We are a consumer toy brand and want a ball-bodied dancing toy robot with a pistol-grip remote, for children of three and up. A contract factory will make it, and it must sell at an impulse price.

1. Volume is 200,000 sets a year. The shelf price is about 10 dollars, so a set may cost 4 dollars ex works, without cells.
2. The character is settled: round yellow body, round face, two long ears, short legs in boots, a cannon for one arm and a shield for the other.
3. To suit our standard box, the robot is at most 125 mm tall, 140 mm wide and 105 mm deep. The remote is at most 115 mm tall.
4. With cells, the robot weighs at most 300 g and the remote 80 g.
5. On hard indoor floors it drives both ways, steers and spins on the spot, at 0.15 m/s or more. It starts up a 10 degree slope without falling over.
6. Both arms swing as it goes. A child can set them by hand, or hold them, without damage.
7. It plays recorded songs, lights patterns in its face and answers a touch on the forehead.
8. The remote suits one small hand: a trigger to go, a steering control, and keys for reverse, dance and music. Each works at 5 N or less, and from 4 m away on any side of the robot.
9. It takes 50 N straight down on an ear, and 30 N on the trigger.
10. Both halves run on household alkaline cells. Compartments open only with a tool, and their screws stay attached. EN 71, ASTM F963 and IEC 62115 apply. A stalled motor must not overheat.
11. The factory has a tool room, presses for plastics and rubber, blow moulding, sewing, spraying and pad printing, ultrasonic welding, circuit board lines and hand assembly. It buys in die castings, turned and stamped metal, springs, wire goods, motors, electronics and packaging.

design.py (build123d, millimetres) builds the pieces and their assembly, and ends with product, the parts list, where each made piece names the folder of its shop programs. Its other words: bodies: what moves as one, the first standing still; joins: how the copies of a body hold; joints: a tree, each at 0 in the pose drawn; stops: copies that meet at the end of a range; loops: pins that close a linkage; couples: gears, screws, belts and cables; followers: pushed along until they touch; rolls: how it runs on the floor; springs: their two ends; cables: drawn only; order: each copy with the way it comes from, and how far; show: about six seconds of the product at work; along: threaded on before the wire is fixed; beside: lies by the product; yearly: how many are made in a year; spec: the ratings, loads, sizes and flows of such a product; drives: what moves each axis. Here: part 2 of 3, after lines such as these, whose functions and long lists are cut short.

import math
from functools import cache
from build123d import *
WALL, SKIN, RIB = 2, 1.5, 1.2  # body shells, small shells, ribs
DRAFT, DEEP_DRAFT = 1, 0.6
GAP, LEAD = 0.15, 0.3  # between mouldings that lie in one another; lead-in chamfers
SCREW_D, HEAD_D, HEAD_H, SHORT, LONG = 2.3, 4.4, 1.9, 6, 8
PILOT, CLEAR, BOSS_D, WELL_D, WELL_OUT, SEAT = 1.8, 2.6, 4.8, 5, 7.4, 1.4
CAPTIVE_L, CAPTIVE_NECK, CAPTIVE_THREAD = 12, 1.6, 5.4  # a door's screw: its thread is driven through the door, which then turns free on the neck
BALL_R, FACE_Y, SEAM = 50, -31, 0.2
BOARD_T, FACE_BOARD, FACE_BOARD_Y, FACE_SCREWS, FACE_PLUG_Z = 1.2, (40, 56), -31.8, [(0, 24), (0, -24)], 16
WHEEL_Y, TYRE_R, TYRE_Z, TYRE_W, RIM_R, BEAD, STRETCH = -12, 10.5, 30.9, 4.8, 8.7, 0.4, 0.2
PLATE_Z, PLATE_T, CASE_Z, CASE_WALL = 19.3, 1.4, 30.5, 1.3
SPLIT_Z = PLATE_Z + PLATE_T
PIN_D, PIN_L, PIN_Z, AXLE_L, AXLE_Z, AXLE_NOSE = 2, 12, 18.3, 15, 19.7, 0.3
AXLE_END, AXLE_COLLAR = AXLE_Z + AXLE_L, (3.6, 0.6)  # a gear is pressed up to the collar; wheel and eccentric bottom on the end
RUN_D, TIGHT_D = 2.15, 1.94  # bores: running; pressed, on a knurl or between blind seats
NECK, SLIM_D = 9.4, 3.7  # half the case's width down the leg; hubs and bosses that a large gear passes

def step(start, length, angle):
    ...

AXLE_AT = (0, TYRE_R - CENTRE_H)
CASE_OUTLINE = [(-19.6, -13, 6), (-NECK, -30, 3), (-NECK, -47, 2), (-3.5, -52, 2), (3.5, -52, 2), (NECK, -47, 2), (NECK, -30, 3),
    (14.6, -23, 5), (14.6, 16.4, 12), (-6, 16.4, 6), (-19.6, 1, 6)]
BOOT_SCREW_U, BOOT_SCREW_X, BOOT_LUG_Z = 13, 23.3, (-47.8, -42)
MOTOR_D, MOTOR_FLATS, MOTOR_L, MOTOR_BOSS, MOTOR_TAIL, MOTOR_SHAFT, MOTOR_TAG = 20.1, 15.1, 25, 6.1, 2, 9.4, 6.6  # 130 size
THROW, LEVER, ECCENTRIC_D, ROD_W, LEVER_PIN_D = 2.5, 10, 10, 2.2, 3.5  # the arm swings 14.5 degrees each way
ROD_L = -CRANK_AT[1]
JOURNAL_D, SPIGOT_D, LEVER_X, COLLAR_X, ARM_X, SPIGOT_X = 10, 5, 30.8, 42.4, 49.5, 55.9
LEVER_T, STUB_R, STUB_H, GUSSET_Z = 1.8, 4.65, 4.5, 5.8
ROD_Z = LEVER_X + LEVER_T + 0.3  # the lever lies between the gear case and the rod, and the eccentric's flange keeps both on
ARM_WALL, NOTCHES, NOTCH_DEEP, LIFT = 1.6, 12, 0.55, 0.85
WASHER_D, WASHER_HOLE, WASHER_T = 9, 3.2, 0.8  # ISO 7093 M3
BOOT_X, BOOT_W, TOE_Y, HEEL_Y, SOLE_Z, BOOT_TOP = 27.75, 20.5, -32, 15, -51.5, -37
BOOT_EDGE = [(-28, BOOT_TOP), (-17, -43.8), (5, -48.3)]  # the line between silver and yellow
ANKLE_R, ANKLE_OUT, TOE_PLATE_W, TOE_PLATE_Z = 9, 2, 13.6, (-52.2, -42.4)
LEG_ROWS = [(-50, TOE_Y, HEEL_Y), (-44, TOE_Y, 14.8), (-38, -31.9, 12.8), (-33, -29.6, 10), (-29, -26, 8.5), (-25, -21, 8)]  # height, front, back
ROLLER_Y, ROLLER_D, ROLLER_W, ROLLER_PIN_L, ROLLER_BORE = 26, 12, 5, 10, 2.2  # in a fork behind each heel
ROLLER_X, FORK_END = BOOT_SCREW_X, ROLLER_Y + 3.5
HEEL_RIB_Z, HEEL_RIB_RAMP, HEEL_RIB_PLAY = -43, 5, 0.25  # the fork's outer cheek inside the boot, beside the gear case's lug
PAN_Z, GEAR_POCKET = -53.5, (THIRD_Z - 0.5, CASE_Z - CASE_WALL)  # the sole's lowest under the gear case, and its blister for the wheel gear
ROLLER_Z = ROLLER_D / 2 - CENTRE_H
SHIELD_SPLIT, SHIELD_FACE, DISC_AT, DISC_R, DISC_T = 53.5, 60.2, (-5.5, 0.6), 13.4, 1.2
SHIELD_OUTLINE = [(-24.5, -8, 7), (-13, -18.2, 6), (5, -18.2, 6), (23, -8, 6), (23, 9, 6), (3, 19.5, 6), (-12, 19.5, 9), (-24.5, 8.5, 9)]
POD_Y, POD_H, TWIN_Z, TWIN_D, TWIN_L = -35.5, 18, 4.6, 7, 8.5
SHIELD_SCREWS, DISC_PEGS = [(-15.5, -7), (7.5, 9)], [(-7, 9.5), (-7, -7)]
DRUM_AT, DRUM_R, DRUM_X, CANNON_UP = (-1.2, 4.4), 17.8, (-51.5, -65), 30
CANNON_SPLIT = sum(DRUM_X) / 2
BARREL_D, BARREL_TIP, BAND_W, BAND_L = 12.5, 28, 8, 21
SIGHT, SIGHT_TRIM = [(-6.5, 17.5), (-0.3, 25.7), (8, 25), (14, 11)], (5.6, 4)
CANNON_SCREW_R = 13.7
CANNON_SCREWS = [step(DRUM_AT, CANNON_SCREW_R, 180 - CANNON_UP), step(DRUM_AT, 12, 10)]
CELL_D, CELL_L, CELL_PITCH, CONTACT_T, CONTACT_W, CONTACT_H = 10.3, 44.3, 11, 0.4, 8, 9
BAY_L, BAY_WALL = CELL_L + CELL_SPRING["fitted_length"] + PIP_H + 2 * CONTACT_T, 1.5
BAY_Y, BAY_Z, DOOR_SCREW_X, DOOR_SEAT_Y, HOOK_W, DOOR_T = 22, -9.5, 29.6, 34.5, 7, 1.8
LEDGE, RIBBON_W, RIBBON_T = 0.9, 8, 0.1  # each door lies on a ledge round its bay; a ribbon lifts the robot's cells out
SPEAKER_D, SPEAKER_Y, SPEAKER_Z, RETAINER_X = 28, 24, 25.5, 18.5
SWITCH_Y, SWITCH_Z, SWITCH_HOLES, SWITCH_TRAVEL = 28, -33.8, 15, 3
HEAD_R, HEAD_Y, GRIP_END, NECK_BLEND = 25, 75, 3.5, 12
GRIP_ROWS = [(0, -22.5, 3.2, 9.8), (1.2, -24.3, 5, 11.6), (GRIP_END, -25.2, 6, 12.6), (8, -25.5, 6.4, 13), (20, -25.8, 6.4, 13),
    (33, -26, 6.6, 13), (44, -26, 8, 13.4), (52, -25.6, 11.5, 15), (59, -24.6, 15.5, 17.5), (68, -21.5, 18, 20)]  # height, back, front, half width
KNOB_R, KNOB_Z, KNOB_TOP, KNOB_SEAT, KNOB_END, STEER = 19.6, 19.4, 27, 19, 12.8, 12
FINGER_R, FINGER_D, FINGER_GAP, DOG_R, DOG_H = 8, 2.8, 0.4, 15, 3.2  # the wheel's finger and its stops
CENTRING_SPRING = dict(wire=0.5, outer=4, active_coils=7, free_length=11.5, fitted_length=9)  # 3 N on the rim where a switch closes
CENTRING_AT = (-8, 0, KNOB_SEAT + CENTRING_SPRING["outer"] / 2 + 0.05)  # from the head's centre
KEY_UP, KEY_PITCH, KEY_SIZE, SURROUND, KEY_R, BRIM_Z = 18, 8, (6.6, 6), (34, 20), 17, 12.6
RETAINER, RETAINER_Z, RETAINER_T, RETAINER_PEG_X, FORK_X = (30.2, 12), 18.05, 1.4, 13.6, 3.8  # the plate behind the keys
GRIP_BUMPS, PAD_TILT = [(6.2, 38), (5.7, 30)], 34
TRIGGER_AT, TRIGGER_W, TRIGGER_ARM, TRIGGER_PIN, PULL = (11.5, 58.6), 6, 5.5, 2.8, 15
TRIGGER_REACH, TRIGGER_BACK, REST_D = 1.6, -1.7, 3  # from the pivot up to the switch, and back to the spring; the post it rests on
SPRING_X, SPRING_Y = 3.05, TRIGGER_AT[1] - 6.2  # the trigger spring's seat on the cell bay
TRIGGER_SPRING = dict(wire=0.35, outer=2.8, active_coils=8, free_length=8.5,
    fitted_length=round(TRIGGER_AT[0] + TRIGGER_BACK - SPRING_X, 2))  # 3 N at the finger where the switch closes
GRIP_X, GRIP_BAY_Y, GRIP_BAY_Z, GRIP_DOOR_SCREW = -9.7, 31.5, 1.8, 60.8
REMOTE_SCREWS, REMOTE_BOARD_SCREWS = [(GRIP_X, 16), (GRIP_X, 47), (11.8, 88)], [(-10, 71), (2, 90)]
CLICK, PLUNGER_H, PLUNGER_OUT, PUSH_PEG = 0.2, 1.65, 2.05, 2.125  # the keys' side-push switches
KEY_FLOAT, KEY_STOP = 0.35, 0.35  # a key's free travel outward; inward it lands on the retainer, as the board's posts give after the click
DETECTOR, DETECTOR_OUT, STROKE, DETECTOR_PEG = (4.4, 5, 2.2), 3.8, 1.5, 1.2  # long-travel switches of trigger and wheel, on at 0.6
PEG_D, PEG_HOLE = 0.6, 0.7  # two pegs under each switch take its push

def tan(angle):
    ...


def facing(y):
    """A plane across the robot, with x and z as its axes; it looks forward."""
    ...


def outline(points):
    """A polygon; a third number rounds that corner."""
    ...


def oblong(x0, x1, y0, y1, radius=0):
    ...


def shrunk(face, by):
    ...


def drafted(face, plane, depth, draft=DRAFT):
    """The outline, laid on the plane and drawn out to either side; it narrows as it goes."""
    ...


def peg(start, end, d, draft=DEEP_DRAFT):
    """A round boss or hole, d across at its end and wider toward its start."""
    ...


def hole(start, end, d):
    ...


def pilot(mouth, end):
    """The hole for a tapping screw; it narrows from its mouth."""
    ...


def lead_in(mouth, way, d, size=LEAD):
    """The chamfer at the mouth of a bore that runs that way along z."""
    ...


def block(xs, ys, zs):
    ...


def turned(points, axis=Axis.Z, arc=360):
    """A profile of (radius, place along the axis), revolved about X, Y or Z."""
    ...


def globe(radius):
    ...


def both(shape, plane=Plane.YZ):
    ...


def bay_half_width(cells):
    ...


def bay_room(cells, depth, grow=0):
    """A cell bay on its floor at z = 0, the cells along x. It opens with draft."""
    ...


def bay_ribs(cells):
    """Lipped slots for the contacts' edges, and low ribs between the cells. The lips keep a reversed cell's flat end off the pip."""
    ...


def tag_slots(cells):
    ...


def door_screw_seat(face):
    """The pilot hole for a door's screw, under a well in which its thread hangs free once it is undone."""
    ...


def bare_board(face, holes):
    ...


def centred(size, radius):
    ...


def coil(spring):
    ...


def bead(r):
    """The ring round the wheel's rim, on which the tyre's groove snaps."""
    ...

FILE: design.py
def make_tyre():
    """Stretched over the wheel."""
    with BuildPart() as tyre:
        with BuildSketch(Plane.XZ):
            add(outline([(RIM_R - STRETCH, 0), (TYRE_R, 0, 0.6), (TYRE_R, TYRE_W, 0.6), (RIM_R - STRETCH, TYRE_W),
                *bead(RIM_R - STRETCH)[::-1]]))
        revolve(axis=Axis.Z)
    return tyre.part


def make_heel_roller():
    with BuildPart() as roller:
        with BuildSketch(Plane.XZ):
            r, w = ROLLER_D / 2, ROLLER_W / 2
            side = [(2.3, w), (2.35, RIB / 2 + 0.1), (r - 1.6, RIB / 2 + 0.1), (r - 1.55, w), (r - 0.15, w, 0.8)]
            add(outline([(TIGHT_D / 2 + LEAD, -w), *((x, -z, *edge) for x, z, *edge in side), (r, 0), *side[::-1], (TIGHT_D / 2, w),
                (TIGHT_D / 2, LEAD - w)]))
        revolve(axis=Axis.Z)
    return roller.part


ECCENTRIC_SEAT, ROD_BACK = ROD_Z + ROD_W + 0.2 - TYRE_Z, ROD_Z - TYRE_Z - 0.1


def make_eccentric():
    """Pressed on the crank gear's axle until it bottoms; its flange keeps the rod on."""
    r, seat = ECCENTRIC_D / 2, ECCENTRIC_SEAT
    with BuildPart() as eccentric:
        add(Pos(THROW, 0) * turned([(0, 0), (r - LEAD - 0.04, 0), (r - 0.04, LEAD), (r, seat), (r + 1.3, seat), (r + 1.3, seat + RIB),
            (0, seat + RIB)]))
        add(peg((THROW, 0, 0), (THROW, 0, seat), ECCENTRIC_D - 2.8) - peg((0, 0, seat), (0, 0, 0), 4.4), mode=Mode.SUBTRACT)
        add([hole((0, 0, 0), (0, 0, AXLE_END - TYRE_Z), TIGHT_D), lead_in((0, 0, 0), 1, TIGHT_D)], mode=Mode.SUBTRACT)
    return eccentric.part


def make_rod():
    """Its big end is as wide as the eccentric; its shank lies outside the lever."""
    with BuildPart() as rod:
        with BuildSketch():
            add(oblong(0, ROD_L, -1.8, 1.8))
            with Locations((ROD_L, 0)):
                Circle(LEVER_PIN_D / 2 + 1.3)
                Circle(LEVER_PIN_D / 2 + 0.1, mode=Mode.SUBTRACT)
        extrude(amount=ROD_W)
        add(peg((0, 0, ROD_W), (0, 0, -ROD_BACK), ECCENTRIC_D + 3.3))
        add(peg((0, 0, ROD_W), (0, 0, -ROD_BACK), ECCENTRIC_D + 0.14), mode=Mode.SUBTRACT)
        add([lead_in((0, 0, ROD_W), -1, ECCENTRIC_D + 0.2), lead_in((ROD_L, 0, 0), 1, LEVER_PIN_D + 0.2)], mode=Mode.SUBTRACT)
    return rod.part


def ratchet_teeth(count, more=0):
    """Radial teeth on the end of a shoulder shaft, about z."""
    tooth = outline([(-0.66 - more, -0.05), (0.66 + more, -0.05), (0.08 + more, NOTCH_DEEP + more), (-0.08 - more, NOTCH_DEEP + more)])
    ridge = drafted(tooth, Plane.YZ.offset(SPIGOT_D / 2 + 0.5 - 3 * more), 1.8 + 6 * more, 0).moved(Pos(0, 0, ARM_X))
    return [ridge.rotate(Axis.Z, 360 * k / count) for k in range(count)]


def make_shoulder_shaft():
    """Lever, collar, journal, coupling teeth and the spigot on which the arm sits; z is measured from the ball's centre."""
    r, collar, tip = JOURNAL_D / 2, JOURNAL_D / 2 + 1.3, ROD_Z + ROD_W + 0.6
    with BuildPart() as shaft:
        with BuildSketch(Plane.XY.offset(LEVER_X)):
            add(outline([(0, -4.5), (LEVER, -2.8), (LEVER, 2.8), (0, 4.5)]))
            with Locations((LEVER, 0)):
                Circle(2.8)
        extrude(amount=LEVER_T)
        add(turned([(0, LEVER_X), (collar + 0.12, LEVER_X), (collar, COLLAR_X), (r + 0.02, COLLAR_X), (r - 0.05, ARM_X),
            (SPIGOT_D / 2, ARM_X), (SPIGOT_D / 2 - 0.06, SPIGOT_X - 0.3), (SPIGOT_D / 2 - 0.36, SPIGOT_X), (0, SPIGOT_X)]))
        add(Pos(LEVER, 0) * turned([(0, LEVER_X), (LEVER_PIN_D / 2, LEVER_X), (LEVER_PIN_D / 2, tip - LEAD), (LEVER_PIN_D / 2 - LEAD, tip),
            (0, tip)]))
        add(ratchet_teeth(NOTCHES // 2))
        add(turned([(0, LEVER_X), (STUB_R + 0.25 + LEAD, LEVER_X), (STUB_R + 0.25, LEVER_X + LEAD), (STUB_R + 0.15, COLLAR_X - SKIN),
            (r - 1.5, COLLAR_X - SKIN), (r - 1.6, ARM_X - SKIN), (0, ARM_X - SKIN)]), mode=Mode.SUBTRACT)
        add(pilot((0, 0, SPIGOT_X), (0, 0, SPIGOT_X - SHORT)), mode=Mode.SUBTRACT)
    return shaft.part


# ---------------------------------------------------------------- Legs and boots; the left ones are drawn


def footprint(front, back, inset=0):
    x0, x1 = BOOT_X - BOOT_W / 2 + inset, BOOT_X + BOOT_W / 2 - inset
    return outline([(x0, front + inset, 4 - inset), (x1, front + inset, 4.5 - inset), (x1, back - inset, 8 - inset),
        (x0, back - inset, 6 - inset)])


def under_edge(lift=0):
    """All that lies below the line between boot and leg."""
    edge = [(y, z + lift, 12) for y, z in BOOT_EDGE]
    return drafted(outline([(-45, -70), (40, -70), (40, edge[-1][1]), *edge[::-1], (-45, edge[0][1])]), Plane.YZ.offset(5), 45, 0)


@cache
def leg_body(inset=0):
    with BuildPart() as body:
        for z, front, back in LEG_ROWS:
            lean = (z - LEG_ROWS[0][0]) * tan(DEEP_DRAFT)
            with BuildSketch(Plane.XY.offset(z)):
                add(footprint(front + 0.3 * inset * (z > BOOT_TOP), back, inset + lean))
        loft()
    return body.part


def instep(more=0):
    """The stretch of the inner side where the boot, not the leg, reaches up to the ball."""
    return block((10, BOOT_X - BOOT_W / 2 + 2.4), (-27.6 - more, 8 + more), (-60, -20))


def make_left_leg():
    with BuildPart() as leg:
        add(leg_body())
        add(leg_body(SKIN), mode=Mode.SUBTRACT)
        add([under_edge(0.05), instep(GAP)], mode=Mode.SUBTRACT)
        add(globe(BALL_R + 0.05), mode=Mode.SUBTRACT)
    return leg.part


def make_right_leg():
    with BuildPart() as leg:
        add(make_left_leg().mirror(Plane.YZ))
    return leg.part


ANKLE = Axis((0, WHEEL_Y, AXLE_AT[1]), (1, 0, 0))


def boot_room(inset=SKIN):
    top = BOOT_TOP + 2
    return drafted(footprint(TOE_Y, HEEL_Y, inset - 0.1), Plane.XY.offset(top), SOLE_Z + inset - top, DEEP_DRAFT)


def gear_trough(grow=0):
    """The gear case's foot lies in it with little play, so that the boot shuts the gears off from the tyre; the wheel gear dips deeper."""
    foot = shrunk(outline(CASE_OUTLINE), -0.3 - grow).moved(Pos(WHEEL_Y, 0))
    case = drafted(foot, Plane.YZ, TYRE_Z, 0) & drafted(oblong(PLATE_Z - 0.22 - grow, 40, -30, 10), Plane.XY.offset(AXLE_AT[1]), -9, DEEP_DRAFT)
    gear = hole((GEAR_POCKET[0] - grow, WHEEL_Y, AXLE_AT[1]), (GEAR_POCKET[1] + grow, WHEEL_Y, AXLE_AT[1]), 2 * (ANKLE_R - RIB + grow))
    return [case, gear]


def tyre_window():
    return drafted(oblong(TYRE_Z - 0.5, TYRE_Z + TYRE_W + 0.65, WHEEL_Y - TYRE_R - 0.2, WHEEL_Y + TYRE_R + 0.2),
        Plane.XY.offset(SOLE_Z + SKIN + 0.5), -10, DEEP_DRAFT)


def heel_fork():
    """Two cheeks that run out of the sole, and a deck between them up to the roller."""
    top, half, slot = BOOT_EDGE[-1][1], ROLLER_PIN_L / 2 + 0.05, ROLLER_W / 2 + 0.2
    side = outline([(2, top), (2, SOLE_Z + 0.3), (ROLLER_Y - 3, ROLLER_Z - 3.2, 6), (FORK_END - 0.15, ROLLER_Z - 3.2, 3), (FORK_END, top)])
    with BuildPart() as fork:
        add(drafted(oblong(ROLLER_X - half, ROLLER_X + half, 0, 35), Plane.XY.offset(top), -8, DEEP_DRAFT))
        add(drafted(side, Plane.YZ, 50, 0), mode=Mode.INTERSECT)
        for start, roof in ((0, SOLE_Z), (HEEL_Y, top - SKIN), (ROLLER_Y - ROLLER_D / 2 - 0.6, top)):
            add(drafted(oblong(ROLLER_X - slot, ROLLER_X + slot, start, 35), Plane.XY.offset(top), -8, -DEEP_DRAFT)
                & block((0, 50), (-5, 40), (-60, roof)), mode=Mode.SUBTRACT)
    return fork.part


def heel_ribs():
    """The fork runs on inside the boot: two low ribs reach the rear screw's pad, and the outer cheek rises and passes the screw."""
    edge, floor, heel = BOOT_EDGE[-1][1], SOLE_Z + 1, HEEL_Y - SKIN
    half, slot, front = ROLLER_PIN_L / 2, ROLLER_W / 2 + 0.2, WHEEL_Y + NECK + HEEL_RIB_PLAY
    lug = 2 * BOOT_SCREW_X - SPLIT_Z + HEEL_RIB_PLAY
    side = outline([(front, floor), (front, HEEL_RIB_Z), (heel - HEEL_RIB_RAMP, HEEL_RIB_Z, 3), (heel - HEEL_RIB_PLAY, edge),
        (HEEL_Y, edge), (HEEL_Y, floor)])
    cheek = drafted(oblong(lug, ROLLER_X + half, front, heel + 1), Plane.XY.offset(floor), HEEL_RIB_Z - floor, DEEP_DRAFT)
    low = [drafted(oblong(ROLLER_X + x0, ROLLER_X + x1, WHEEL_Y + BOOT_SCREW_U, heel + 1), Plane.XY.offset(floor), edge - floor, DEEP_DRAFT)
        for x0, x1 in ((-half, -slot), (-SKIN / 2, SKIN / 2))]
    return [cheek & drafted(side, Plane.YZ, 50, 0), *low]


def make_left_boot():
    inner, outer = BOOT_X - BOOT_W / 2, BOOT_X + BOOT_W / 2
    low, high = TOE_PLATE_Z
    half = TOE_PLATE_W / 2
    screws = [(BOOT_SCREW_X, WHEEL_Y + s * BOOT_SCREW_U) for s in (1, -1)]
    with BuildPart() as ankle:  # one hub, with its slot head
        face = outer + ANKLE_OUT
        add(turned([(0, outer - 0.8), (ANKLE_R, outer - 0.8), (ANKLE_R - 0.1, face - 0.4, 0.5), (4.2, face), (0, face)], ANKLE))
        add(drafted(oblong(WHEEL_Y - 1, WHEEL_Y + 1, AXLE_AT[1] - 3.7, AXLE_AT[1] + 3.7, 0.9), Plane.YZ.offset(face - 0.3), 0.8, 5))
    with BuildPart() as boot:
        add(drafted(footprint(TOE_Y, HEEL_Y), Plane.XY.offset(BOOT_TOP), SOLE_Z - BOOT_TOP, DEEP_DRAFT))
        add(under_edge().fuse(instep()), mode=Mode.INTERSECT)
        for x0, x1, low_z in ((inner + 0.5, TYRE_Z - 0.2, PAN_Z), (GEAR_POCKET[0] - RIB, TYRE_Z - 0.2, -60)):  # pan and blister
            add(hole((x0, WHEEL_Y, AXLE_AT[1]), (x1, WHEEL_Y, AXLE_AT[1]), 2 * ANKLE_R - 0.1) & block((0, 50), (-30, 10), (low_z, SOLE_Z + 1)))
        add(ankle.part - (drafted(oblong(0, outer + 0.17, -30, 10), Plane.XY.offset(BOOT_TOP), -13, DEEP_DRAFT) - under_edge()))  # the leg passes behind it
        add(ankle.part.mirror(Plane.YZ.offset(BOOT_X)))
        plate = [(-half, low, 0.8), (half, low, 0.8), (half, high, 0.8), (half - 2.3, high, 0.5), (half - 3.4, high - 2.7, 1.5),
            (3.4 - half, high - 2.7, 1.5), (2.3 - half, high, 0.5), (-half, high, 0.8)]
        add(Pos(BOOT_X, 0, 0) * drafted(outline(plate), facing(TOE_Y + 1), 2, 5))
        add(Pos(BOOT_X, 0, 0) * drafted(oblong(1.5 - half, half - 1.5, high - 4, high - 0.7), facing(TOE_Y + 1), 1.65, 5))
        add([Pos(BOOT_X + s * 3.2, 0, 0) * drafted(oblong(-0.9, 0.9, high - 2, high + 2.3, 0.8), facing(TOE_Y + 1), 1.25,
            3) for s in (1, -1)])
        add(heel_fork())
        add(boot_room(), mode=Mode.SUBTRACT)
        add(heel_ribs())
        add([drafted(oblong(inner + 1, x + 3.7, y - 3.5, y + 3.5), Plane.XY.offset(SOLE_Z + 1), BOOT_LUG_Z[0] - SOLE_Z - 1)
            for x, y in screws])
        add(drafted(oblong(inner + 1, TYRE_Z - 0.55, WHEEL_Y - NECK - 1.5, WHEEL_Y + NECK + 1.5), Plane.XY.offset(SOLE_Z + 1),
            BOOT_LUG_Z[0] - SOLE_Z - 1))
        for cut in (*gear_trough(), tyre_window()):
            add(cut, mode=Mode.SUBTRACT)
        add([hole((x, y, -60), (x, y, BOOT_LUG_Z[0] - SEAT), WELL_D) for x, y in screws], mode=Mode.SUBTRACT)
        add([hole((x, y, -60), (x, y, -40), CLEAR) for x, y in screws], mode=Mode.SUBTRACT)
        add(hole((inner, ROLLER_Y, ROLLER_Z), (outer, ROLLER_Y, ROLLER_Z), ROLLER_BORE), mode=Mode.SUBTRACT)
        add(globe(BALL_R + 0.1), mode=Mode.SUBTRACT)
    return boot.part


def make_right_boot():
    with BuildPart() as boot:
        add(make_left_boot().mirror(Plane.YZ))
    return boot.part


# ---------------------------------------------------------------- Arms

SHOULDERS = {s: Plane((0, 0, 0), x_dir=(0, -1, 0), z_dir=(s, 0, 0)).location for s in (1, -1)}


def from_split(face, split, before, after, draft=DRAFT):
    """An outline drawn out to both sides of an arm's split."""
    return [drafted(face, Plane.YZ.offset(split), depth, draft) for depth in (before, after)]


def coupling_hub(side):
    """The hub on an arm's inner half, and what is cut from it: bore and notches."""
    hub = peg((0, 0, ARM_X + 1), (0, 0, SPIGOT_X - LIFT), 7.2)
    cuts = [peg((0, 0, ARM_X - 1), (0, 0, SPIGOT_X), SPIGOT_D + 0.15), *ratchet_teeth(NOTCHES, 0.02)]
    return SHOULDERS[side] * hub, [SHOULDERS[side] * cut for cut in cuts]


@cache
def shield_body(inset=0):
    y, z = DISC_AT
    half = SHIELD_SPLIT - ARM_X
    with BuildPart() as body:
        side, bevel = shrunk(outline(SHIELD_OUTLINE), inset), 4.6 - 0.5 * inset
        add(from_split(side, SHIELD_SPLIT, inset - half, bevel, 2))
        add(drafted(shrunk(side, bevel * tan(2)), Plane.YZ.offset(SHIELD_SPLIT + bevel), 2.4, 42))
        if not inset:  # pads on the rim, at the top, the front and the back
            pads = [(oblong(-9, 1, 15, 20.2, 0.8), 5.2), (oblong(-25.3, -20, -5.5, 5, 0.8), 5.2),
                *((oblong(19, 23.8, z - 1.1, z + 1.1, 0.5), 7) for z in range(-5, 8, 3))]
            add([drafted(pad, Plane.YZ.offset(SHIELD_SPLIT), high, 2) for pad, high in pads])
        top = SHIELD_FACE - inset
        add(turned([(0, 45), (32, 45), (32, top - 1.2), (DISC_R + 1.8, top), (0, top)], Axis((0, y, z), (1, 0, 0))), mode=Mode.INTERSECT)
        with BuildSketch(facing(-18)):  # the pod that carries the barrels
            with Locations((SHIELD_SPLIT, 0)):
                SlotOverall(POD_H - 2 * inset, 2 * (half - inset) - 0.3, rotation=90)
        extrude(amount=-18 - POD_Y - inset)
        if not inset:
            fillet(body.faces().sort_by(Axis.Y)[0].edges(), 1)
            for wide, high, front in ((7.4, 4.6, -19.5), (6, 3.4, -22.5)):  # the stepped lamp under it
                with BuildSketch(facing(-12)):
                    with Locations((SHIELD_SPLIT, -13)):
                        SlotOverall(wide, high)
                extrude(amount=-12 - front)
            add(hose())
    return body.part


def hose():
    """The ribbed hose from the pod to the shield's top."""
    arc = Plane((SHIELD_SPLIT, -6.5, -0.3), x_dir=(0, -1, 0), z_dir=(-1, 0, 0))
    links = [(3, 14, 14), (3, 29.5, 11), (3, 42, 11), (3, 54.5, 9), (3, 65, 8), (2.7, 15, 65)]
    rings = [Solid.revolve(Plane.XZ * Pos(17.8, 0) * Face(Wire.make_circle(r)), span, Axis.Z).rotate(Axis.Z, start)
        for r, start, span in links]
    return arc * rings[-1].fuse(*rings[:-1])


def barrel_holes():
    return [hole((SHIELD_SPLIT, POD_Y - 1, z), (SHIELD_SPLIT, POD_Y + 3, z), 3.8) for z in (TWIN_Z, -TWIN_Z)]


def shield_half(side):
    with BuildPart() as half:
        add(shield_body())
        add(shield_body(ARM_WALL), mode=Mode.SUBTRACT)
        add(barrel_holes(), mode=Mode.SUBTRACT)
        split(bisect_by=Plane.YZ.offset(SHIELD_SPLIT), keep=Keep.TOP if side > 0 else Keep.BOTTOM)
    return half.part


def make_shield_inner_half():
    hub, cuts = coupling_hub(1)
    with BuildPart() as half:
        add(shield_half(-1))
        add([hub, *(peg((ARM_X + 1, y, z), (SHIELD_SPLIT + 0.6, y, z), WELL_OUT) for y, z in SHIELD_SCREWS)])
        add(cuts, mode=Mode.SUBTRACT)
        for y, z in SHIELD_SCREWS:  # screw wells, each with a socket for the other half's boss
            add(hole((ARM_X, y, z), (SHIELD_SPLIT - SEAT, y, z), WELL_D), mode=Mode.SUBTRACT)
            add([hole((ARM_X, y, z), (SHIELD_FACE, y, z), CLEAR), hole((SHIELD_SPLIT, y, z), (SHIELD_FACE, y, z), BOSS_D + GAP)],
                mode=Mode.SUBTRACT)
    return half.part


def make_shield_outer_half():
    with BuildPart() as half:
        add(shield_half(1))
        add([peg((SHIELD_FACE - 1.2, y, z), (SHIELD_SPLIT, y, z), BOSS_D) for y, z in SHIELD_SCREWS])
        add([pilot((SHIELD_SPLIT, y, z), (SHIELD_FACE - 1.5, y, z)) for y, z in SHIELD_SCREWS], mode=Mode.SUBTRACT)
        add([hole((SHIELD_FACE - 2, y, z), (SHIELD_FACE, y, z), 2.1) for y, z in DISC_PEGS], mode=Mode.SUBTRACT)
        add(hole((SHIELD_FACE - 2, 0, 0), (SHIELD_FACE, 0, 0), WELL_D + 0.6), mode=Mode.SUBTRACT)  # room for the coupling's screw
    return half.part


def make_shield_disc():
    top = SHIELD_FACE + DISC_T
    axis = Axis((0, *DISC_AT), (1, 0, 0))
    with BuildPart() as disc:
        add(turned([(0, SHIELD_FACE), (DISC_R, SHIELD_FACE), (DISC_R - 0.3, top, 0.4), (10.4, top), (10.1, top - 0.3), (8.6, top - 0.3),
            (8.3, top), (0, top + 0.2)], axis))
        for angle in (20, 140, 260):  # three keys across the groove
            add(turned([(8, top - 0.5), (10.7, top - 0.5), (10.7, top - 0.05), (8, top - 0.05)], axis, 30).rotate(axis, angle))
        add([hole((SHIELD_FACE - ARM_WALL, y, z), (SHIELD_FACE, y, z), 2) for y, z in DISC_PEGS])
    return disc.part


def make_twin_barrel():
    r, tip, back = TWIN_D / 2, POD_Y - TWIN_L, POD_Y + ARM_WALL + 0.1
    with BuildPart() as barrels:
        with BuildSketch(facing(back)):  # the plate that the halves trap
            with Locations((SHIELD_SPLIT, 0)):
                SlotCenterToCenter(2 * TWIN_Z, 4.2, rotation=90)
        extrude(amount=-RIB)
        for z in (TWIN_Z, -TWIN_Z):
            profile = [(0, tip + 0.2), (1.8, tip + 0.2), (2, tip), (2.3, tip), (r, tip + 2), (r, tip + 5), (r - 0.5, tip + 5.1),
                (r - 0.5, tip + 6.1), (r + 0.2, tip + 6.2), (r + 0.2, POD_Y - 0.05), (1.8, POD_Y - 0.05),
                (1.8, back + 0.5), (0, back + 0.5)]
            add(turned(profile, Axis((SHIELD_SPLIT, 0, z), (0, 1, 0))))
            add(peg((SHIELD_SPLIT, back + RIB, z), (SHIELD_SPLIT, tip + 2.2, z), 1.6), mode=Mode.SUBTRACT)
    return barrels.part


DRUM = Axis((0, *DRUM_AT), (1, 0, 0))
BARREL = Plane((CANNON_SPLIT, *DRUM_AT), x_dir=(1, 0, 0), z_dir=(0, *step((0, 0), 1, 180 - CANNON_UP)))
SIGHT_SLOPE = Vector(0, *SIGHT[1]) - Vector(0, *SIGHT[0])
SIGHT_FACE = Plane(Vector(CANNON_SPLIT, *SIGHT[0]) + SIGHT_SLOPE * 0.78, x_dir=(1, 0, 0), z_dir=Vector(1, 0, 0).cross(SIGHT_SLOPE))


@cache
def cannon_body(inset=0):
    near, far = DRUM_X[0] - inset, DRUM_X[1] + inset
    r, edge = DRUM_R - inset, 1.8 - inset / 2
    with BuildPart() as body:
        rim = [(r - edge - 0.1, near), (r - 0.1, near - edge, 2), (r, CANNON_SPLIT), (r - 0.1, far + edge, 2), (r - edge - 0.1, far)]
        add(turned([(0, near), *rim, (11 - inset, far), (9.5 - inset, far - 2), (0, far - 2)], DRUM))
        add(peg((near - 1, 0, 0), (-ARM_X - inset, 0, 0), 16 - 2 * inset, 10))  # toward the shoulder
        sight = shrunk(outline([SIGHT[0], (*SIGHT[1], 2), (*SIGHT[2], 3), SIGHT[3]]), inset)
        add(from_split(sight, CANNON_SPLIT, inset - 5, 5 - inset, 2))
        for root, end, d in (((-7, -6), (-6.6, -17.6), 6.8), ((0.4, -9), (0.4, -21.8), 6.2)):  # two prongs underneath
            way = Vector(0, *end) - Vector(0, *root)
            a, long = d / 2 - inset, way.length - inset
            ring = [] if inset else [(a + 0.2, long - 2.7), (a - 0.1, long - 2.4), (a + 0.15, long - 2.1)]  # the line round its tip
            add(Plane((CANNON_SPLIT, *root), x_dir=(0, -way.Z, way.Y),
                z_dir=way) * turned([(0, 0), (a + 0.9, 0), *ring, (a, long, 0.8), (0, long)]))
    return body.part


def band(grow=0):
    """The silver band round the barrel's root, about the drum's centre with the barrel along z."""
    low, high, lean = DRUM_R - 0.5 - grow, DRUM_R + 0.6 + grow, 0 if grow else 10 * tan(DRAFT)
    ring = turned([(low + lean, -10), (high - lean, -10), (high, 0), (high - lean, 10), (low + lean, 10), (low, 0)], Axis.X)
    return ring & drafted(centred((BAND_W + 2 * grow, BAND_L + 2 * grow), 3), Plane.XY.offset(10), 12, 0)


def cannon_seats():
    """Cut across the split, for the band, the barrel's neck and the sight's trim."""
    return [BARREL * band(0.08), drafted(centred((5.2, 6.2), 0), BARREL.offset(15), 4, 0),
        drafted(shrunk(centred(SIGHT_TRIM, 1), -0.1), SIGHT_FACE.offset(-0.55), 2, 0)]


def cannon_half(side):
    with BuildPart() as half:
        add(cannon_body())
        add(cannon_body(SKIN), mode=Mode.SUBTRACT)
        for seat in cannon_seats():
            add(seat, mode=Mode.SUBTRACT)
        split(bisect_by=Plane.YZ.offset(CANNON_SPLIT), keep=Keep.BOTTOM if side > 0 else Keep.TOP)
    return half.part


CANNON_JOINT = DRUM_X[0] - 3.6


def make_cannon_inner_half():
    hub, cuts = coupling_hub(-1)
    with BuildPart() as half:
        add(cannon_half(-1))
        add([hub, *(peg((DRUM_X[0], y, z), (CANNON_JOINT - 0.5, y, z), WELL_OUT - 0.4) & cannon_body(SKIN - 0.2)
            for y, z in CANNON_SCREWS)])
        add(cuts, mode=Mode.SUBTRACT)
        for y, z in CANNON_SCREWS:
            add(hole((-ARM_X, y, z), (CANNON_JOINT + SEAT, y, z), WELL_D - 0.2), mode=Mode.SUBTRACT)
            add([hole((-ARM_X, y, z), (-60, y, z), CLEAR), hole((CANNON_JOINT, y, z), (-60, y, z), BOSS_D + GAP)], mode=Mode.SUBTRACT)
    return half.part


def make_cannon_outer_half():
    with BuildPart() as half:
        add(cannon_half(1))
        add([peg((DRUM_X[1] + 1, y, z), (CANNON_JOINT, y, z), BOSS_D) for y, z in CANNON_SCREWS])
        add([pilot((CANNON_JOINT, y, z), (DRUM_X[1] + 2, y, z)) for y, z in CANNON_SCREWS], mode=Mode.SUBTRACT)
    return half.part


MUZZLE_R = BARREL_D / 2 - SKIN


def make_cannon_barrel():
    r, wall = BARREL_D / 2, DRUM_R - SKIN
    with BuildPart() as barrel:
        add(turned([(0, 14), (r, 14), (r, BARREL_TIP - 0.7), (r - 0.6, BARREL_TIP), (0, BARREL_TIP)]))
        for angle in range(45, 360, 90):  # four pads, their sides along the mould's pull
            x, y = step((0, 0), r, angle)
            pad = block((0, math.copysign(9, x)), (y - 0.85, y + 0.85), (20.5, 24.8))
            add(pad & hole((0, 0, 15), (0, 0, 30), BARREL_D + 0.9))
        add([peg((x, 0, 0), (0, 0, 0), 2 * DRUM_R + 0.1) for x in (10, -10)], mode=Mode.SUBTRACT)
        add(band())
        add(drafted(centred((5, 6), 0), Plane.XY.offset(wall - 1), 2.6, 0))  # neck, and an eye round the arm's screw boss
        add(hole((-2.5, 0, CANNON_SCREW_R), (2.5, 0, CANNON_SCREW_R), BOSS_D + 3.2) & hole((-5, 0, 0), (5, 0, 0), 2 * wall - 0.15))
        add(hole((-5, 0, CANNON_SCREW_R), (5, 0, CANNON_SCREW_R), BOSS_D + 0.25), mode=Mode.SUBTRACT)
        add(peg((0, 0, BARREL_TIP), (0, 0, DRUM_R + 1.4), 2 * MUZZLE_R - 0.2), mode=Mode.SUBTRACT)
    return barrel.part


def make_muzzle_cap():
    with BuildPart() as cap:
        add(turned([(0, 0.9), (MUZZLE_R + 0.5, 0.9, 0.4), (MUZZLE_R + 0.5, 0), (MUZZLE_R - 0.08, 0), (MUZZLE_R - 0.12, -2),
            (MUZZLE_R - 1.1, -2), (MUZZLE_R - 1.15, -0.3), (0, -0.3)]))
    return cap.part


def make_sight_trim():
    with BuildPart() as trim:
        add(drafted(centred(SIGHT_TRIM, 1), Plane.XY, 1, 3))
    return trim.part


# ---------------------------------------------------------------- Remote

HEAD = Pos(0, HEAD_Y, 0)
KEYS = HEAD * Plane((0, 0, 0), x_dir=(*step((0, 0), 1, 90 - KEY_UP), 0), z_dir=(*step((0, 0), 1, 180 - KEY_UP), 0)).location  # z points out of the middle key
GRIP_BAY = Plane((GRIP_X, GRIP_BAY_Y, GRIP_BAY_Z), x_dir=(0, 1, 0), z_dir=(0, 0, -1)).location
GRIP_HOOK_Y, GRIP_DOOR_SEAT, GRIP_DOOR_T, HOOK_BACK = GRIP_BAY_Y - BAY_L / 2, -10, SKIN - 0.1, -9.4
REMOTE_BOARD_Z, EMITTER_Y, REMOTE_JOINT = -PLUNGER_H - BOARD_T, HEAD_Y + 2, GRIP_BAY_Z + 0.6 + SEAT


def head_globe(radius):
    return HEAD * Solid.make_sphere(radius, Plane((0, 0, 0), x_dir=(0, -1, 0), z_dir=(0, 0, 1)))


@cache
def grip(inset=0):
    rows = [(y + inset * (y < GRIP_END) * (1 - y / GRIP_END), back + inset, front - inset, half - inset)
        for y, back, front, half in GRIP_ROWS]
    with BuildPart() as body:
        for y, back, front, half in rows:
            with BuildSketch(Plane(((back + front) / 2, y, 0), x_dir=(1, 0, 0), z_dir=(0, 1, 0))):
                Ellipse((front - back) / 2, half)
        loft()
        rise = 20 * tan(DEEP_DRAFT)  # draft across the base
        add(drafted(outline([(-2, -20), (inset + 0.01 + rise, -20), (inset + 0.01, 0), (inset + 0.01 + rise, 20), (-2, 20)]),
            Plane.YZ.offset(-30), 40, 0), mode=Mode.SUBTRACT)
    return body.part


@cache
def remote_body(inset=0):
    with BuildPart() as body:
        add(grip(inset))
        add(head_globe(HEAD_R - inset))
        fillet(body.edges(Select.NEW), NECK_BLEND + inset)
        split(bisect_by=Plane.XY.offset(KNOB_SEAT - inset), keep=Keep.BOTTOM)
    return body.part


def remote_openings():
    """Cut along the seam: for the key surround, the trigger and the emitter."""
    keys = KEYS * drafted(shrunk(centred(SURROUND, 6), -GAP), Plane.XY.offset(12), 20, 0)
    x, y = TRIGGER_AT
    trigger = drafted(outline([(x - 5.3, y - 9.6), (x + 8, y - 13), (x + 8, y - 1.2), (x - 1, y - 1.2)]),
        Plane.XY.offset(-TRIGGER_W / 2 - 0.3), TRIGGER_W + 0.6, 0)
    return [keys, trigger, hole((20, EMITTER_Y, 0), (30, EMITTER_Y, 0), 3.3)]

def remote_half(side):
    x, y = TRIGGER_AT
    with BuildPart() as fittings:
        add(peg((x, y, side * 16), (x, y, side * (TRIGGER_W / 2 + 0.3)), TRIGGER_PIN + 2.6))  # the trigger's bearing
        for at in (step((0, HEAD_Y), 17.55, 180 - KEY_UP + turn) for turn in (25, -25)):  # posts behind the surround's brim
            add(peg((*at, side * 18), (*at, side * 9), 2.2))
        for across in (FORK_X, -FORK_X):  # ribs behind the key retainer
            rib = oblong(across - 0.85, across + 0.85, RETAINER_Z - 4.7, RETAINER_Z + 0.1)
            add(KEYS * drafted(rib, facing(-side * 19), -side * 14.8, DEEP_DRAFT))
        rest = x - TRIGGER_ARM - 0.2, y - TRIGGER_REACH - REST_D / 2 - 0.01
        add(peg((*rest, side * 16), (*rest, side * 0.3), REST_D))  # the trigger's stop at rest
        upper, lower = (step(step(TRIGGER_AT, TRIGGER_BACK, -PULL), down, -90 - PULL) for down in (6.6, 8))
        stop = outline([(SPRING_X + 1, lower[1]), lower, upper, (SPRING_X + 1, upper[1])])  # and at full pull
        add(drafted(stop, Plane.XY.offset(side * 1.7), side * 14, -DEEP_DRAFT))
        cup = oblong(SPRING_X + (0.4 if side > 0 else -0.6), SPRING_X + 1.8, SPRING_Y - 2.6, SPRING_Y + 2.6)  # for its spring
        add(drafted(cup, Plane.XY.offset(side * 16), -side * 16, DEEP_DRAFT))
        add(hole((SPRING_X, SPRING_Y, 0), (SPRING_X + 2, SPRING_Y, 0), TRIGGER_SPRING["outer"] + 0.3), mode=Mode.SUBTRACT)
        add(remote_body(SKIN / 2), mode=Mode.INTERSECT)
    with BuildPart() as half:
        add(remote_body())
        for at in GRIP_BUMPS:  # finger marks
            add(Pos(at) * turned([(0, -1.6), (1.5, -1.6, 1.4), (1.5, 1.6, 1.4), (0, 1.6)]))
        add(KEYS * Rot(side * PAD_TILT, 0, 0) * Pos(-1, 0, 22) * drafted(Face(Wire([Edge.make_ellipse(7, 3.8)])), Plane.XY, 5, 8)
            & head_globe(HEAD_R + 0.25))  # oval pad beside the keys
        add(remote_body(SKIN), mode=Mode.SUBTRACT)
        split(bisect_by=Plane.XY, keep=Keep.TOP if side > 0 else Keep.BOTTOM)
        add(remote_openings(), mode=Mode.SUBTRACT)
        add(fittings.part)
        add(hole((x, y, 0), (x, y, side * (TRIGGER_W / 2 + 3)), TRIGGER_PIN + 0.3), mode=Mode.SUBTRACT)
    return half.part


def grip_lines():
    """The two curved lines on the grip's right side."""
    lines = []
    for points in ([(7.5, 46), (-5, 43.5), (-11.5, 34), (-6, 23), (7, 16.5)], [(-23.5, 45), (-19, 32), (-9, 21), (7, 14)]):
        path = Edge.make_spline(points)
        a, b = (Edge.make_spline([path @ (k / 10) + (path % (k / 10)).cross(Vector(0, 0, half)) for k in range(11)])
            for half in (0.4, -0.4))
        strip = Face(Wire([a, Edge.make_line(a @ 1, b @ 1), b, Edge.make_line(b @ 0, a @ 0)]))
        lines.append(Solid.extrude(strip.moved(Pos(0, 0, 2)), (0, 0, 20)) - grip(0.3))
    return lines


def dogs(turn, root, end, thick):
    """Three arcs on the steering wheel meet three on the shell, end to end."""
    span, lean = 60 - STEER, abs(end - root) * tan(DEEP_DRAFT)
    arc = turned([(DOG_R - thick / 2 - lean, root), (DOG_R + thick / 2 + lean, root), (DOG_R + thick / 2, end),
        (DOG_R - thick / 2, end)], arc=span)
    return [arc.rotate(Axis.Z, turn + a - span / 2) for a in (0, 120, 240)]


def make_remote_right_shell():
    with BuildPart() as fittings:
        add([peg((x, y, 20), (x, y, REMOTE_JOINT), BOSS_D) for x, y in REMOTE_SCREWS])
        add(peg((0, HEAD_Y, KNOB_SEAT), (0, HEAD_Y, KNOB_SEAT - 6), 8.6))
        add(remote_body(SKIN / 2), mode=Mode.INTERSECT)
    with BuildPart() as shell:
        add(remote_half(1))
        add(fittings.part)
        add([pilot((x, y, REMOTE_JOINT), (x, y, REMOTE_JOINT + (SHORT - 0.7 if y < HEAD_Y else 11))) for x, y in REMOTE_SCREWS],
            mode=Mode.SUBTRACT)
        add(peg((0, HEAD_Y, KNOB_SEAT), (0, HEAD_Y, KNOB_SEAT - 6), SPIGOT_D + 0.8), mode=Mode.SUBTRACT)
        add([HEAD * dog for dog in dogs(60, KNOB_SEAT - 0.2, KNOB_SEAT + DOG_H, SKIN)])
        # The lower half of the centring spring lies in this cradle, and the wheel's lugs take its upper half
        window = centred((CENTRING_SPRING["outer"] + 0.3, CENTRING_SPRING["fitted_length"]), 0).moved(Pos(CENTRING_AT[0], HEAD_Y))
        add(drafted(shrunk(window, -RIB), Plane.XY.offset(KNOB_SEAT), CENTRING_AT[2] - GAP - KNOB_SEAT, 0)
            - drafted(window, Plane.XY.offset(KNOB_SEAT), 3, 0))
        with BuildSketch(Plane.XY.offset(KNOB_SEAT)):  # for the wheel's finger
            with Locations((FINGER_R, HEAD_Y)):
                SlotCenterToCenter(2 * FINGER_R * math.radians(STEER), FINGER_D + 1.6, rotation=90)
        extrude(amount=-2, mode=Mode.SUBTRACT)
        for line in grip_lines():
            add(line, mode=Mode.SUBTRACT)
    return shell.part


def grip_door_lobe(grow=0):
    half = WELL_OUT / 2 + GAP + grow
    lobe = outline([(GRIP_X - half, 50), (GRIP_X + half, 50), (GRIP_X + half, GRIP_DOOR_SCREW + half, half - 0.5),
        (GRIP_X - half, GRIP_DOOR_SCREW + half, half - 0.5)])
    return drafted(lobe, Plane.XY.offset(-22), 22 + GRIP_DOOR_SEAT + SEAT * (grow > 1), DEEP_DRAFT)


def grip_hook_notch(grow=0):
    return drafted(oblong(GRIP_X - HOOK_W / 2 - 0.4 - grow, GRIP_X + HOOK_W / 2 + 0.4 + grow, GRIP_HOOK_Y - 2 - grow, GRIP_HOOK_Y + 5),
        Plane.XY.offset(-16), 16 + HOOK_BACK + 0.6, DEEP_DRAFT)


def make_remote_left_shell():
    seat, joint = REMOTE_JOINT - SEAT, REMOTE_JOINT
    head_screw = REMOTE_SCREWS[2]
    with BuildPart() as fittings:
        add([GRIP_BAY * bay_room(2, 22, BAY_WALL), grip_door_lobe(BAY_WALL)])
        add(drafted(centred((BAY_L - 12, 2 * (bay_half_width(2) + BAY_WALL + LEDGE)), 1).moved(Pos(6, 0)), Plane(GRIP_BAY).offset(6), 16,
            -DEEP_DRAFT))  # carries the door's ledge
        add(peg((GRIP_X, GRIP_DOOR_SCREW, GRIP_DOOR_SEAT), (GRIP_X, GRIP_DOOR_SCREW, GRIP_DOOR_SEAT + CAPTIVE_L + 0.5), BOSS_D + 1.6))
        floor = GRIP_BAY_Z + BAY_WALL - 0.2
        ramp = [(SPRING_X - 0.05, floor), (SPRING_X - 2.1, floor + 3.4), (SPRING_X - 3, floor + 3.4), (SPRING_X - 3.2, floor)]
        add(drafted(outline(ramp), facing(SPRING_Y + RIB / 2), RIB, 0))  # squeezes the trigger's spring as it is put in
        add([peg((x, y, GRIP_BAY_Z), (x, y, joint), WELL_OUT) for x, y in REMOTE_SCREWS[:2]])
        add(peg((*head_screw, -22), (*head_screw, joint), WELL_OUT))
        add([peg((x, y, -25), (x, y, REMOTE_BOARD_Z), BOSS_D) for x, y in REMOTE_BOARD_SCREWS])
        add(remote_body(SKIN / 2), mode=Mode.INTERSECT)
    with BuildPart() as shell:
        add(remote_half(-1))
        add(fittings.part)
        rebate = GRIP_BAY * bay_room(2, 24, LEDGE) - remote_body(GRIP_DOOR_T)
        for cut in (GRIP_BAY * bay_room(2, 24), rebate, grip_door_lobe(), grip_hook_notch()):
            add(cut, mode=Mode.SUBTRACT)
        add([GRIP_BAY * rib for rib in bay_ribs(2)])
        add([GRIP_BAY * slot for slot in tag_slots(2)], mode=Mode.SUBTRACT)
        add([hole((x, y, 0), (x, y, seat), WELL_D) for x, y in REMOTE_SCREWS[:2]], mode=Mode.SUBTRACT)
        add(peg((*head_screw, -22), (*head_screw, seat), WELL_D), mode=Mode.SUBTRACT)
        add([hole((x, y, 0), (x, y, joint), CLEAR) for x, y in REMOTE_SCREWS], mode=Mode.SUBTRACT)
        add([pilot((x, y, REMOTE_BOARD_Z), (x, y, -15)) for x, y in REMOTE_BOARD_SCREWS], mode=Mode.SUBTRACT)
        add(door_screw_seat(Plane((GRIP_X, GRIP_DOOR_SCREW, GRIP_DOOR_SEAT), z_dir=(0, 0, -1))), mode=Mode.SUBTRACT)
    return shell.part


def make_remote_door():
    at, hook = (GRIP_X, GRIP_DOOR_SCREW), (GRIP_X - HOOK_W / 2 + 1, GRIP_X + HOOK_W / 2 - 1)
    with BuildPart() as door:
        add([GRIP_BAY * bay_room(2, 24, LEDGE - 0.2), grip_door_lobe(-0.2), grip_hook_notch(-0.2)])
        add(remote_body(GRIP_DOOR_T), mode=Mode.SUBTRACT)
        add(peg((*at, -22), (*at, GRIP_DOOR_SEAT), WELL_OUT - 0.5))
        add(block((hook[0] - 0.5, hook[1] + 0.5), (GRIP_HOOK_Y - 1.6, GRIP_HOOK_Y - 0.2), (-12, HOOK_BACK)))
        add([drafted(oblong(GRIP_X - 8, GRIP_X + 8, y - RIB / 2, y + RIB / 2), Plane.XY.offset(GRIP_BAY_Z - CELL_D - 0.4), -4, -DEEP_DRAFT)
            for y in (GRIP_BAY_Y - 10, GRIP_BAY_Y + 7)])  # keep the cells down
        add(remote_body(), mode=Mode.INTERSECT)
        add(block(hook, (GRIP_HOOK_Y - 3.2, GRIP_HOOK_Y - 1), (-12, HOOK_BACK)) & remote_body(SKIN + 0.05))  # bears on the shell's inside
        add(peg((*at, -24), (*at, GRIP_DOOR_SEAT - SEAT), WELL_D - 0.3), mode=Mode.SUBTRACT)
        add(hole((*at, -15), (*at, 0), PILOT), mode=Mode.SUBTRACT)
    return door.part


def make_steering_wheel():
    """About the head's centre. A coil spring centres it; its finger reaches down between two switches, and the dogs stop it within their travel."""
    r, top, end = KNOB_R, KNOB_TOP, KNOB_END
    (x, _, z), half, tip = CENTRING_AT, CENTRING_SPRING["fitted_length"] / 2, LEAD - PLUNGER_H
    with BuildPart() as wheel:
        add(turned([(0, top), (8, top), (15.6, top - 0.7), (15.9, top - 1.1), (16.2, top - 0.7), (r - 0.3, top - 1.1, 3),
            (r, KNOB_Z), (0, KNOB_Z)]))
        bump = turned([(0, KNOB_Z), (1.2, KNOB_Z), (1.1, top - 2.2, 1), (0, top - 2.2)]).moved(Pos(r - 0.6, 0))
        add([bump.rotate(Axis.Z, a) for a in range(0, 360, 45)])
        add(turned([(0, top - 1.6), (8, top - 1.6), (r - 1.7, top - 2.7, 1.8), (r - SKIN, KNOB_Z - 1), (0, KNOB_Z - 1)]),
            mode=Mode.SUBTRACT)
        add([peg((0, 0, top - 1), (0, 0, KNOB_SEAT), 7.2), peg((0, 0, KNOB_SEAT), (0, 0, end), SPIGOT_D + 0.6)])
        finger = [(0, top - 1), (FINGER_D / 2 + 0.9, top - 1), (FINGER_D / 2 + 0.9, top - 1.8), (FINGER_D / 2 + 0.25, top - 2.6, 1),
            (FINGER_D / 2, tip + 0.6), (FINGER_D / 2 - 0.6, tip), (0, tip)]
        add(Pos(FINGER_R, 0) * turned(finger))
        lug = [(half - 0.04, top - 1), (half, z + GAP + 0.5), (half + 0.5, z + GAP), (half + 1.4, z + GAP), (half + 1.5, top - 1)]
        flanks = drafted(oblong(x - 2.4, x + 2.4, 0, 10), Plane.XY.offset(top), KNOB_Z - top)
        add(both(drafted(outline(lug), Plane.YZ.offset(x - 3), 6, 0) & flanks, Plane.XZ))  # at the spring's ends
        add(block((x - RIB / 2, x + RIB / 2), (-half, half), (z + CENTRING_SPRING["outer"] / 2 + 0.25, top - 1)))  # over it
        add(dogs(0, top - 1.8, KNOB_SEAT + 0.6, 1))
        add(pilot((0, 0, end), (0, 0, top - 2.5)), mode=Mode.SUBTRACT)
    return wheel.part


def make_centring_spring():
    return coil(CENTRING_SPRING)


@cache
def key_crown(inset=0):
    """The surround's curved top, in the keys' frame."""
    r = HEAD_R - 0.6 - inset
    with BuildPart() as crown:
        with BuildSketch(Plane.XY):
            with BuildLine():
                ThreePointArc((r - 6.2, -13), (r, 0), (r - 6.2, 13))
                Polyline((r - 6.2, 13), (0, 13), (0, -13), (r - 6.2, -13))
            make_face()
        revolve(axis=Axis.Y, revolution_arc=-180)
    return crown.part.moved(Pos(0, 0, 3))


def key_outline(x, grow=0):
    """The outer keys taper toward the surround's ends."""
    way, (long, wide) = math.copysign(1, x), (size / 2 for size in KEY_SIZE)
    end = (wide - 1.1, 1.6) if x else (wide, 1.2)
    return shrunk(outline([(x - way * long, -wide, 1.2), (x + way * long, -end[0], end[1]), (x + way * long, *end),
        (x - way * long, wide, 1.2)]), -grow)


def make_key_surround():
    inside = HEAD_R - SKIN - 0.1
    with BuildPart() as surround:
        add(drafted(centred(SURROUND, 6), Plane.XY.offset(13), 17, DEEP_DRAFT) & key_crown())
        add(drafted(shrunk(centred(SURROUND, 6), -1.3), Plane.XY.offset(BRIM_Z), 15, 0) & globe(inside))  # brim
        add(globe(inside - SKIN), mode=Mode.SUBTRACT)
        add(drafted(shrunk(centred(SURROUND, 6), 1.4), Plane.XY.offset(11), 19) & key_crown(1.4), mode=Mode.SUBTRACT)
        add([drafted(key_outline(x, 0.15), Plane.XY.offset(15), 15, 0) for x in (-KEY_PITCH, 0, KEY_PITCH)], mode=Mode.SUBTRACT)
        seat = RETAINER_Z + RETAINER_T  # two ledges with pegs for the retainer
        add(both(drafted(oblong(RETAINER_PEG_X - 1.2, SURROUND[0] / 2 - 1, -1.2, 1.2), Plane.XY.offset(seat), 5, -DRAFT) & key_crown(0.9)))
        add(both(peg((RETAINER_PEG_X, 0, seat), (RETAINER_PEG_X, 0, RETAINER_Z), 1.6)))
    return surround.part


def make_key_retainer():
    """Cemented into the surround, it keeps the keys in, guides their stems and stops them. Two forks grip the board's edge."""
    middle, grip = PLUNGER_H + BOARD_T / 2, BOARD_T / 2 - 0.02
    jaw = [(grip, 0), (grip, LEAD - 2.8), (grip + LEAD, -2.8), (grip + 1, -2.8), (grip + 1.05, 0)]
    with BuildPart() as retainer:
        with BuildSketch():
            RectangleRounded(*RETAINER, 3)
            with GridLocations(KEY_PITCH, 0, 3, 1):
                Circle(1.4, mode=Mode.SUBTRACT)
            with GridLocations(2 * RETAINER_PEG_X + 2, 0, 2, 1):
                SlotCenterToCenter(2, 1.7, mode=Mode.SUBTRACT)
        extrude(amount=RETAINER_T)
        add([Pos(x, middle) * half for x in (FORK_X, -FORK_X) for half in both(drafted(outline(jaw), Plane.YZ.offset(-1), 2, 0), Plane.XZ)])
    return retainer.part


def key(x):
    with BuildPart() as cap:
        add(drafted(key_outline(x), Plane.XY.offset(20), 10, DEEP_DRAFT) & key_crown(-0.7))
        add(drafted(oblong(x - 2.5, x + 2.5, -4.3, 4.3), Plane.XY.offset(20), 10, 0) & key_crown(1.4 + KEY_FLOAT))  # flange
        add(key_crown(2.4 + KEY_FLOAT), mode=Mode.SUBTRACT)
        add(peg((x, 0, 25), (x, 0, KEY_R), 2.4))  # stem, and the shoulder that stops it
        add(drafted(oblong(x - 0.5, x + 0.5, -2.2, 2.2), Plane.XY.offset(RETAINER_Z + RETAINER_T + KEY_STOP), 6, -DEEP_DRAFT) & key_crown(1))
    return cap.part


def make_middle_key():
    return key(0)


def make_outer_key():
    return key(KEY_PITCH)


def make_trigger():
    """About its pivot. The nose on its arm presses a switch 1.3 mm of its 1.5, and then the blade's back lands on a rib of each shell."""
    blade = [(1.8, 1.8, 1.2), (TRIGGER_BACK, 1.8, 1.2), (TRIGGER_BACK, -8.2, 0.7), (4.6, -9.4, 1), (3.6, -5.4, 4), (3.9, -1.6, 1)]
    end, nose = TRIGGER_ARM + 1.3, (-TRIGGER_ARM, TRIGGER_REACH - 1.1)
    arm = [(0, 0.6), (-end, 0.3, 0.4), (-end, -TRIGGER_REACH, 0.4), (-4.4, -TRIGGER_REACH), (-1, -4.1)]
    spring, seat = SPRING_Y - TRIGGER_AT[1], TRIGGER_SPRING["outer"] / 2 - TRIGGER_SPRING["wire"] + 0.07
    with BuildPart() as trigger:
        add([drafted(outline(blade), Plane.XY, s * TRIGGER_W / 2) for s in (1, -1)])
        add([drafted(outline(arm), Plane.XY.offset(-1.1), 2.2, 0), hole((*nose, -1.1), (*nose, 1.1), 2)])
        add(turned([(0, TRIGGER_BACK + 0.3), (seat, TRIGGER_BACK + 0.3), (seat, TRIGGER_BACK - 0.8), (seat - 0.4, TRIGGER_BACK - 1.5),
            (0, TRIGGER_BACK - 1.5)], Axis((0, spring, 0), (1, 0, 0))))  # tight in the spring's end coil
        add([drafted(oblong(-0.3, 2.2, -7.2, -2.6, 0.6), Plane.XY.offset(s * TRIGGER_W / 2), -s * 2.2, 2) for s in (1, -1)],
            mode=Mode.SUBTRACT)
        add(hole((0, 0, -TRIGGER_W / 2 - 2.4), (0, 0, TRIGGER_W / 2 + 2.4), TRIGGER_PIN))
    return trigger.part


def make_trigger_spring():
    return coil(TRIGGER_SPRING)


def behind(tip, way, out):
    return step(tip, -out, way), way


# Each switch: its place on the board, and the way that its plunger points
SWITCHES = [behind(step(step((0, HEAD_Y), KEY_R, 180 - KEY_UP), x, 90 - KEY_UP), 180 - KEY_UP, PLUNGER_OUT) for x in (-KEY_PITCH, 0, KEY_PITCH)]
DETECTORS = [behind((TRIGGER_AT[0] - TRIGGER_ARM, TRIGGER_AT[1] + TRIGGER_REACH), -90, DETECTOR_OUT),
    *(behind((FINGER_R, HEAD_Y + s * (FINGER_D / 2 + FINGER_GAP)), -90 * s, DETECTOR_OUT) for s in (1, -1))]
PEG_HOLES = [(*step(at, s * aside, way + 90), PEG_HOLE) for places, aside in ((SWITCHES, PUSH_PEG), (DETECTORS, DETECTOR_PEG))
    for at, way in places for s in (1, -1)]
EMITTER_X = 19.6
EMITTER_HOLES = [(EMITTER_X - 2.6, EMITTER_Y + s * 1.27, 0.9) for s in (1, -1)]
REMOTE_BOARD = [(*corner, 0.8) for corner in ((1.4, 61.2), (10.6, 61.2), (10.6, 63), (18.8, 67), (18.8, 81.5), (16.5, 83.7), (7.3, 83.7),
    (6.4, 93.5), (-4.5, 93.5), (-12.8, 91.3), (-19.9, 69.4), (-13, 64.8), (1.4, 64.8))]


def make_remote_board():
    return bare_board(outline(REMOTE_BOARD), [*REMOTE_BOARD_SCREWS, *EMITTER_HOLES, *PEG_HOLES])


# ---------------------------------------------------------------- Bought parts


def pan_screw(shank):
    with BuildPart() as screw:
        add(turned([*shank, (HEAD_D / 2, 0), (HEAD_D / 2, 1.1), (1.45, HEAD_H), (0, HEAD_H)]))
        with Locations((0, 0, HEAD_H)):
            Box(2.2, 0.5, 2, mode=Mode.SUBTRACT)
            Box(0.5, 2.2, 2, mode=Mode.SUBTRACT)
    return screw.part


def tapping_screw(length):
    return pan_screw([(0, -length), (0.25, -length), (SCREW_D / 2, 1.84 - length), (SCREW_D / 2, 0)])


def make_short_screw():
    return tapping_screw(SHORT)


def make_long_screw():
    return tapping_screw(LONG)


def make_door_screw():
    r, neck, shoulder = SCREW_D / 2, CAPTIVE_NECK / 2, CAPTIVE_THREAD - CAPTIVE_L
    return pan_screw([(0, -CAPTIVE_L), (neck, -CAPTIVE_L), (r, 0.6 - CAPTIVE_L), (r, shoulder), (neck, shoulder), (neck, 0)])


def make_gear_pin():
    with BuildPart() as pin:
        Cylinder(PIN_D / 2, PIN_L, align=(Align.CENTER, Align.CENTER, Align.MIN))
        chamfer(pin.edges().filter_by(GeomType.CIRCLE), 0.2)
    return pin.part


def make_washer(outside):
    with BuildPart() as washer:
        Cylinder(outside / 2, WASHER_T, align=(Align.CENTER, Align.CENTER, Align.MIN))
        Hole(WASHER_HOLE / 2)
    return washer.part


def make_cell_ribbon():
    """Glued to the bay's lower wall; it runs under the cells, and its free end stands up past them on the upper wall."""
    def wall(side, high, inset):
        return side * (bay_half_width(3) + high * tan(DEEP_DRAFT) - 0.02 - inset), high

    with BuildPart() as ribbon:
        with BuildSketch(Plane.YZ):
            add(outline([wall(1, 10, 0), wall(1, -0.12, 0), wall(-1, -0.12, 0), wall(-1, 23, 0), wall(-1, 23, RIBBON_T),
                wall(-1, RIBBON_T - 0.12, RIBBON_T), wall(1, RIBBON_T - 0.12, RIBBON_T), wall(1, 10, RIBBON_T)]))
        extrude(amount=RIBBON_W / 2, both=True)
    return ribbon.part


def make_motor():
    with BuildPart() as motor:
        with BuildSketch():  # can and end cap, flush with each other
            Circle(MOTOR_D / 2)
            Rectangle(MOTOR_D + 1, MOTOR_FLATS, mode=Mode.INTERSECT)
        extrude(amount=-MOTOR_L)
        fillet(motor.faces().sort_by(Axis.Z)[-1].edges(), 0.9)
        add([hole((0, 0, 0), (0, 0, 1.6), MOTOR_BOSS), hole((0, 0, -MOTOR_L), (0, 0, -MOTOR_L - MOTOR_TAIL), 10)])
        Hole(PIN_D / 2 + 0.02)
        add([block((x - 0.2, x + 0.2), (-1, 1), (-MOTOR_L - 4, -MOTOR_L)) for x in (MOTOR_TAG, -MOTOR_TAG)])
    return motor.part


def make_motor_shaft():
    with BuildPart() as shaft:
        add(hole((0, 0, -MOTOR_L - MOTOR_TAIL), (0, 0, MOTOR_SHAFT), PIN_D))
        chamfer(shaft.edges().group_by(Axis.Z)[-1], 0.2)
    return shaft.part


def make_motor_capacitor():
    """A ceramic disc whose leads lie against the motor's tags."""
    with BuildPart() as capacitor:
        Cylinder(2.2, 1.6)
        fillet(capacitor.edges().filter_by(GeomType.CIRCLE), 0.6)
        add(hole((0, 0.2 - MOTOR_TAG, 0), (0, MOTOR_TAG - 0.2, 0), 0.5))
    return capacitor.part


def make_speaker_basket():
    a, b = SPEAKER_D / 2 - 2.8, 11
    with BuildPart() as basket:
        add(turned([(0, -2.6), (b, -2.6), (a, -0.6), (SPEAKER_D / 2, -0.6), (SPEAKER_D / 2, -1.1), (a + 0.5, -1.1), (b + 0.4, -3.1),
            (6.75, -3.1), (6.75, -5, 0.5), (0, -5)]))
        with PolarLocations(8.9, 6):
            Hole(1.1)
        add(block((-2.6, 2.6), (-10.7, -7.1), (-3.7, -3)))  # terminal strip
    return basket.part


def make_speaker_cone():
    """Cone and dome, in their card gasket."""
    r = SPEAKER_D / 2
    with BuildPart() as cone:
        add(turned([(0, -0.8), (4.9, -2), (9.2, -0.6), (r, -0.6), (r, 0), (r - 2, 0), (r - 2, -0.35), (9.2, -0.35),
            (4.9, -1.75), (0, -0.55)]))
    return cone.part


def make_power_switch():
    """Its flange's face lies on z = 0."""
    with BuildPart() as switch:
        with BuildSketch():
            RectangleRounded(SWITCH_HOLES + 4.6, 5.8, 1)
            with GridLocations(SWITCH_HOLES, 0, 2, 1):
                Circle(CLEAR / 2, mode=Mode.SUBTRACT)
        extrude(amount=-0.5)
        add([block((-5, 5), (-2.9, 2.9), (-5.5, 0)), *(block((x - 0.25, x + 0.25), (-0.8, 0.8), (-8.5, -5)) for x in (-3, 0, 3))])
        add(block((-1.45 - SWITCH_TRAVEL / 2, 1.45 + SWITCH_TRAVEL / 2), (-1.5, 1.5), (-2, 0)), mode=Mode.SUBTRACT)
    return switch.part
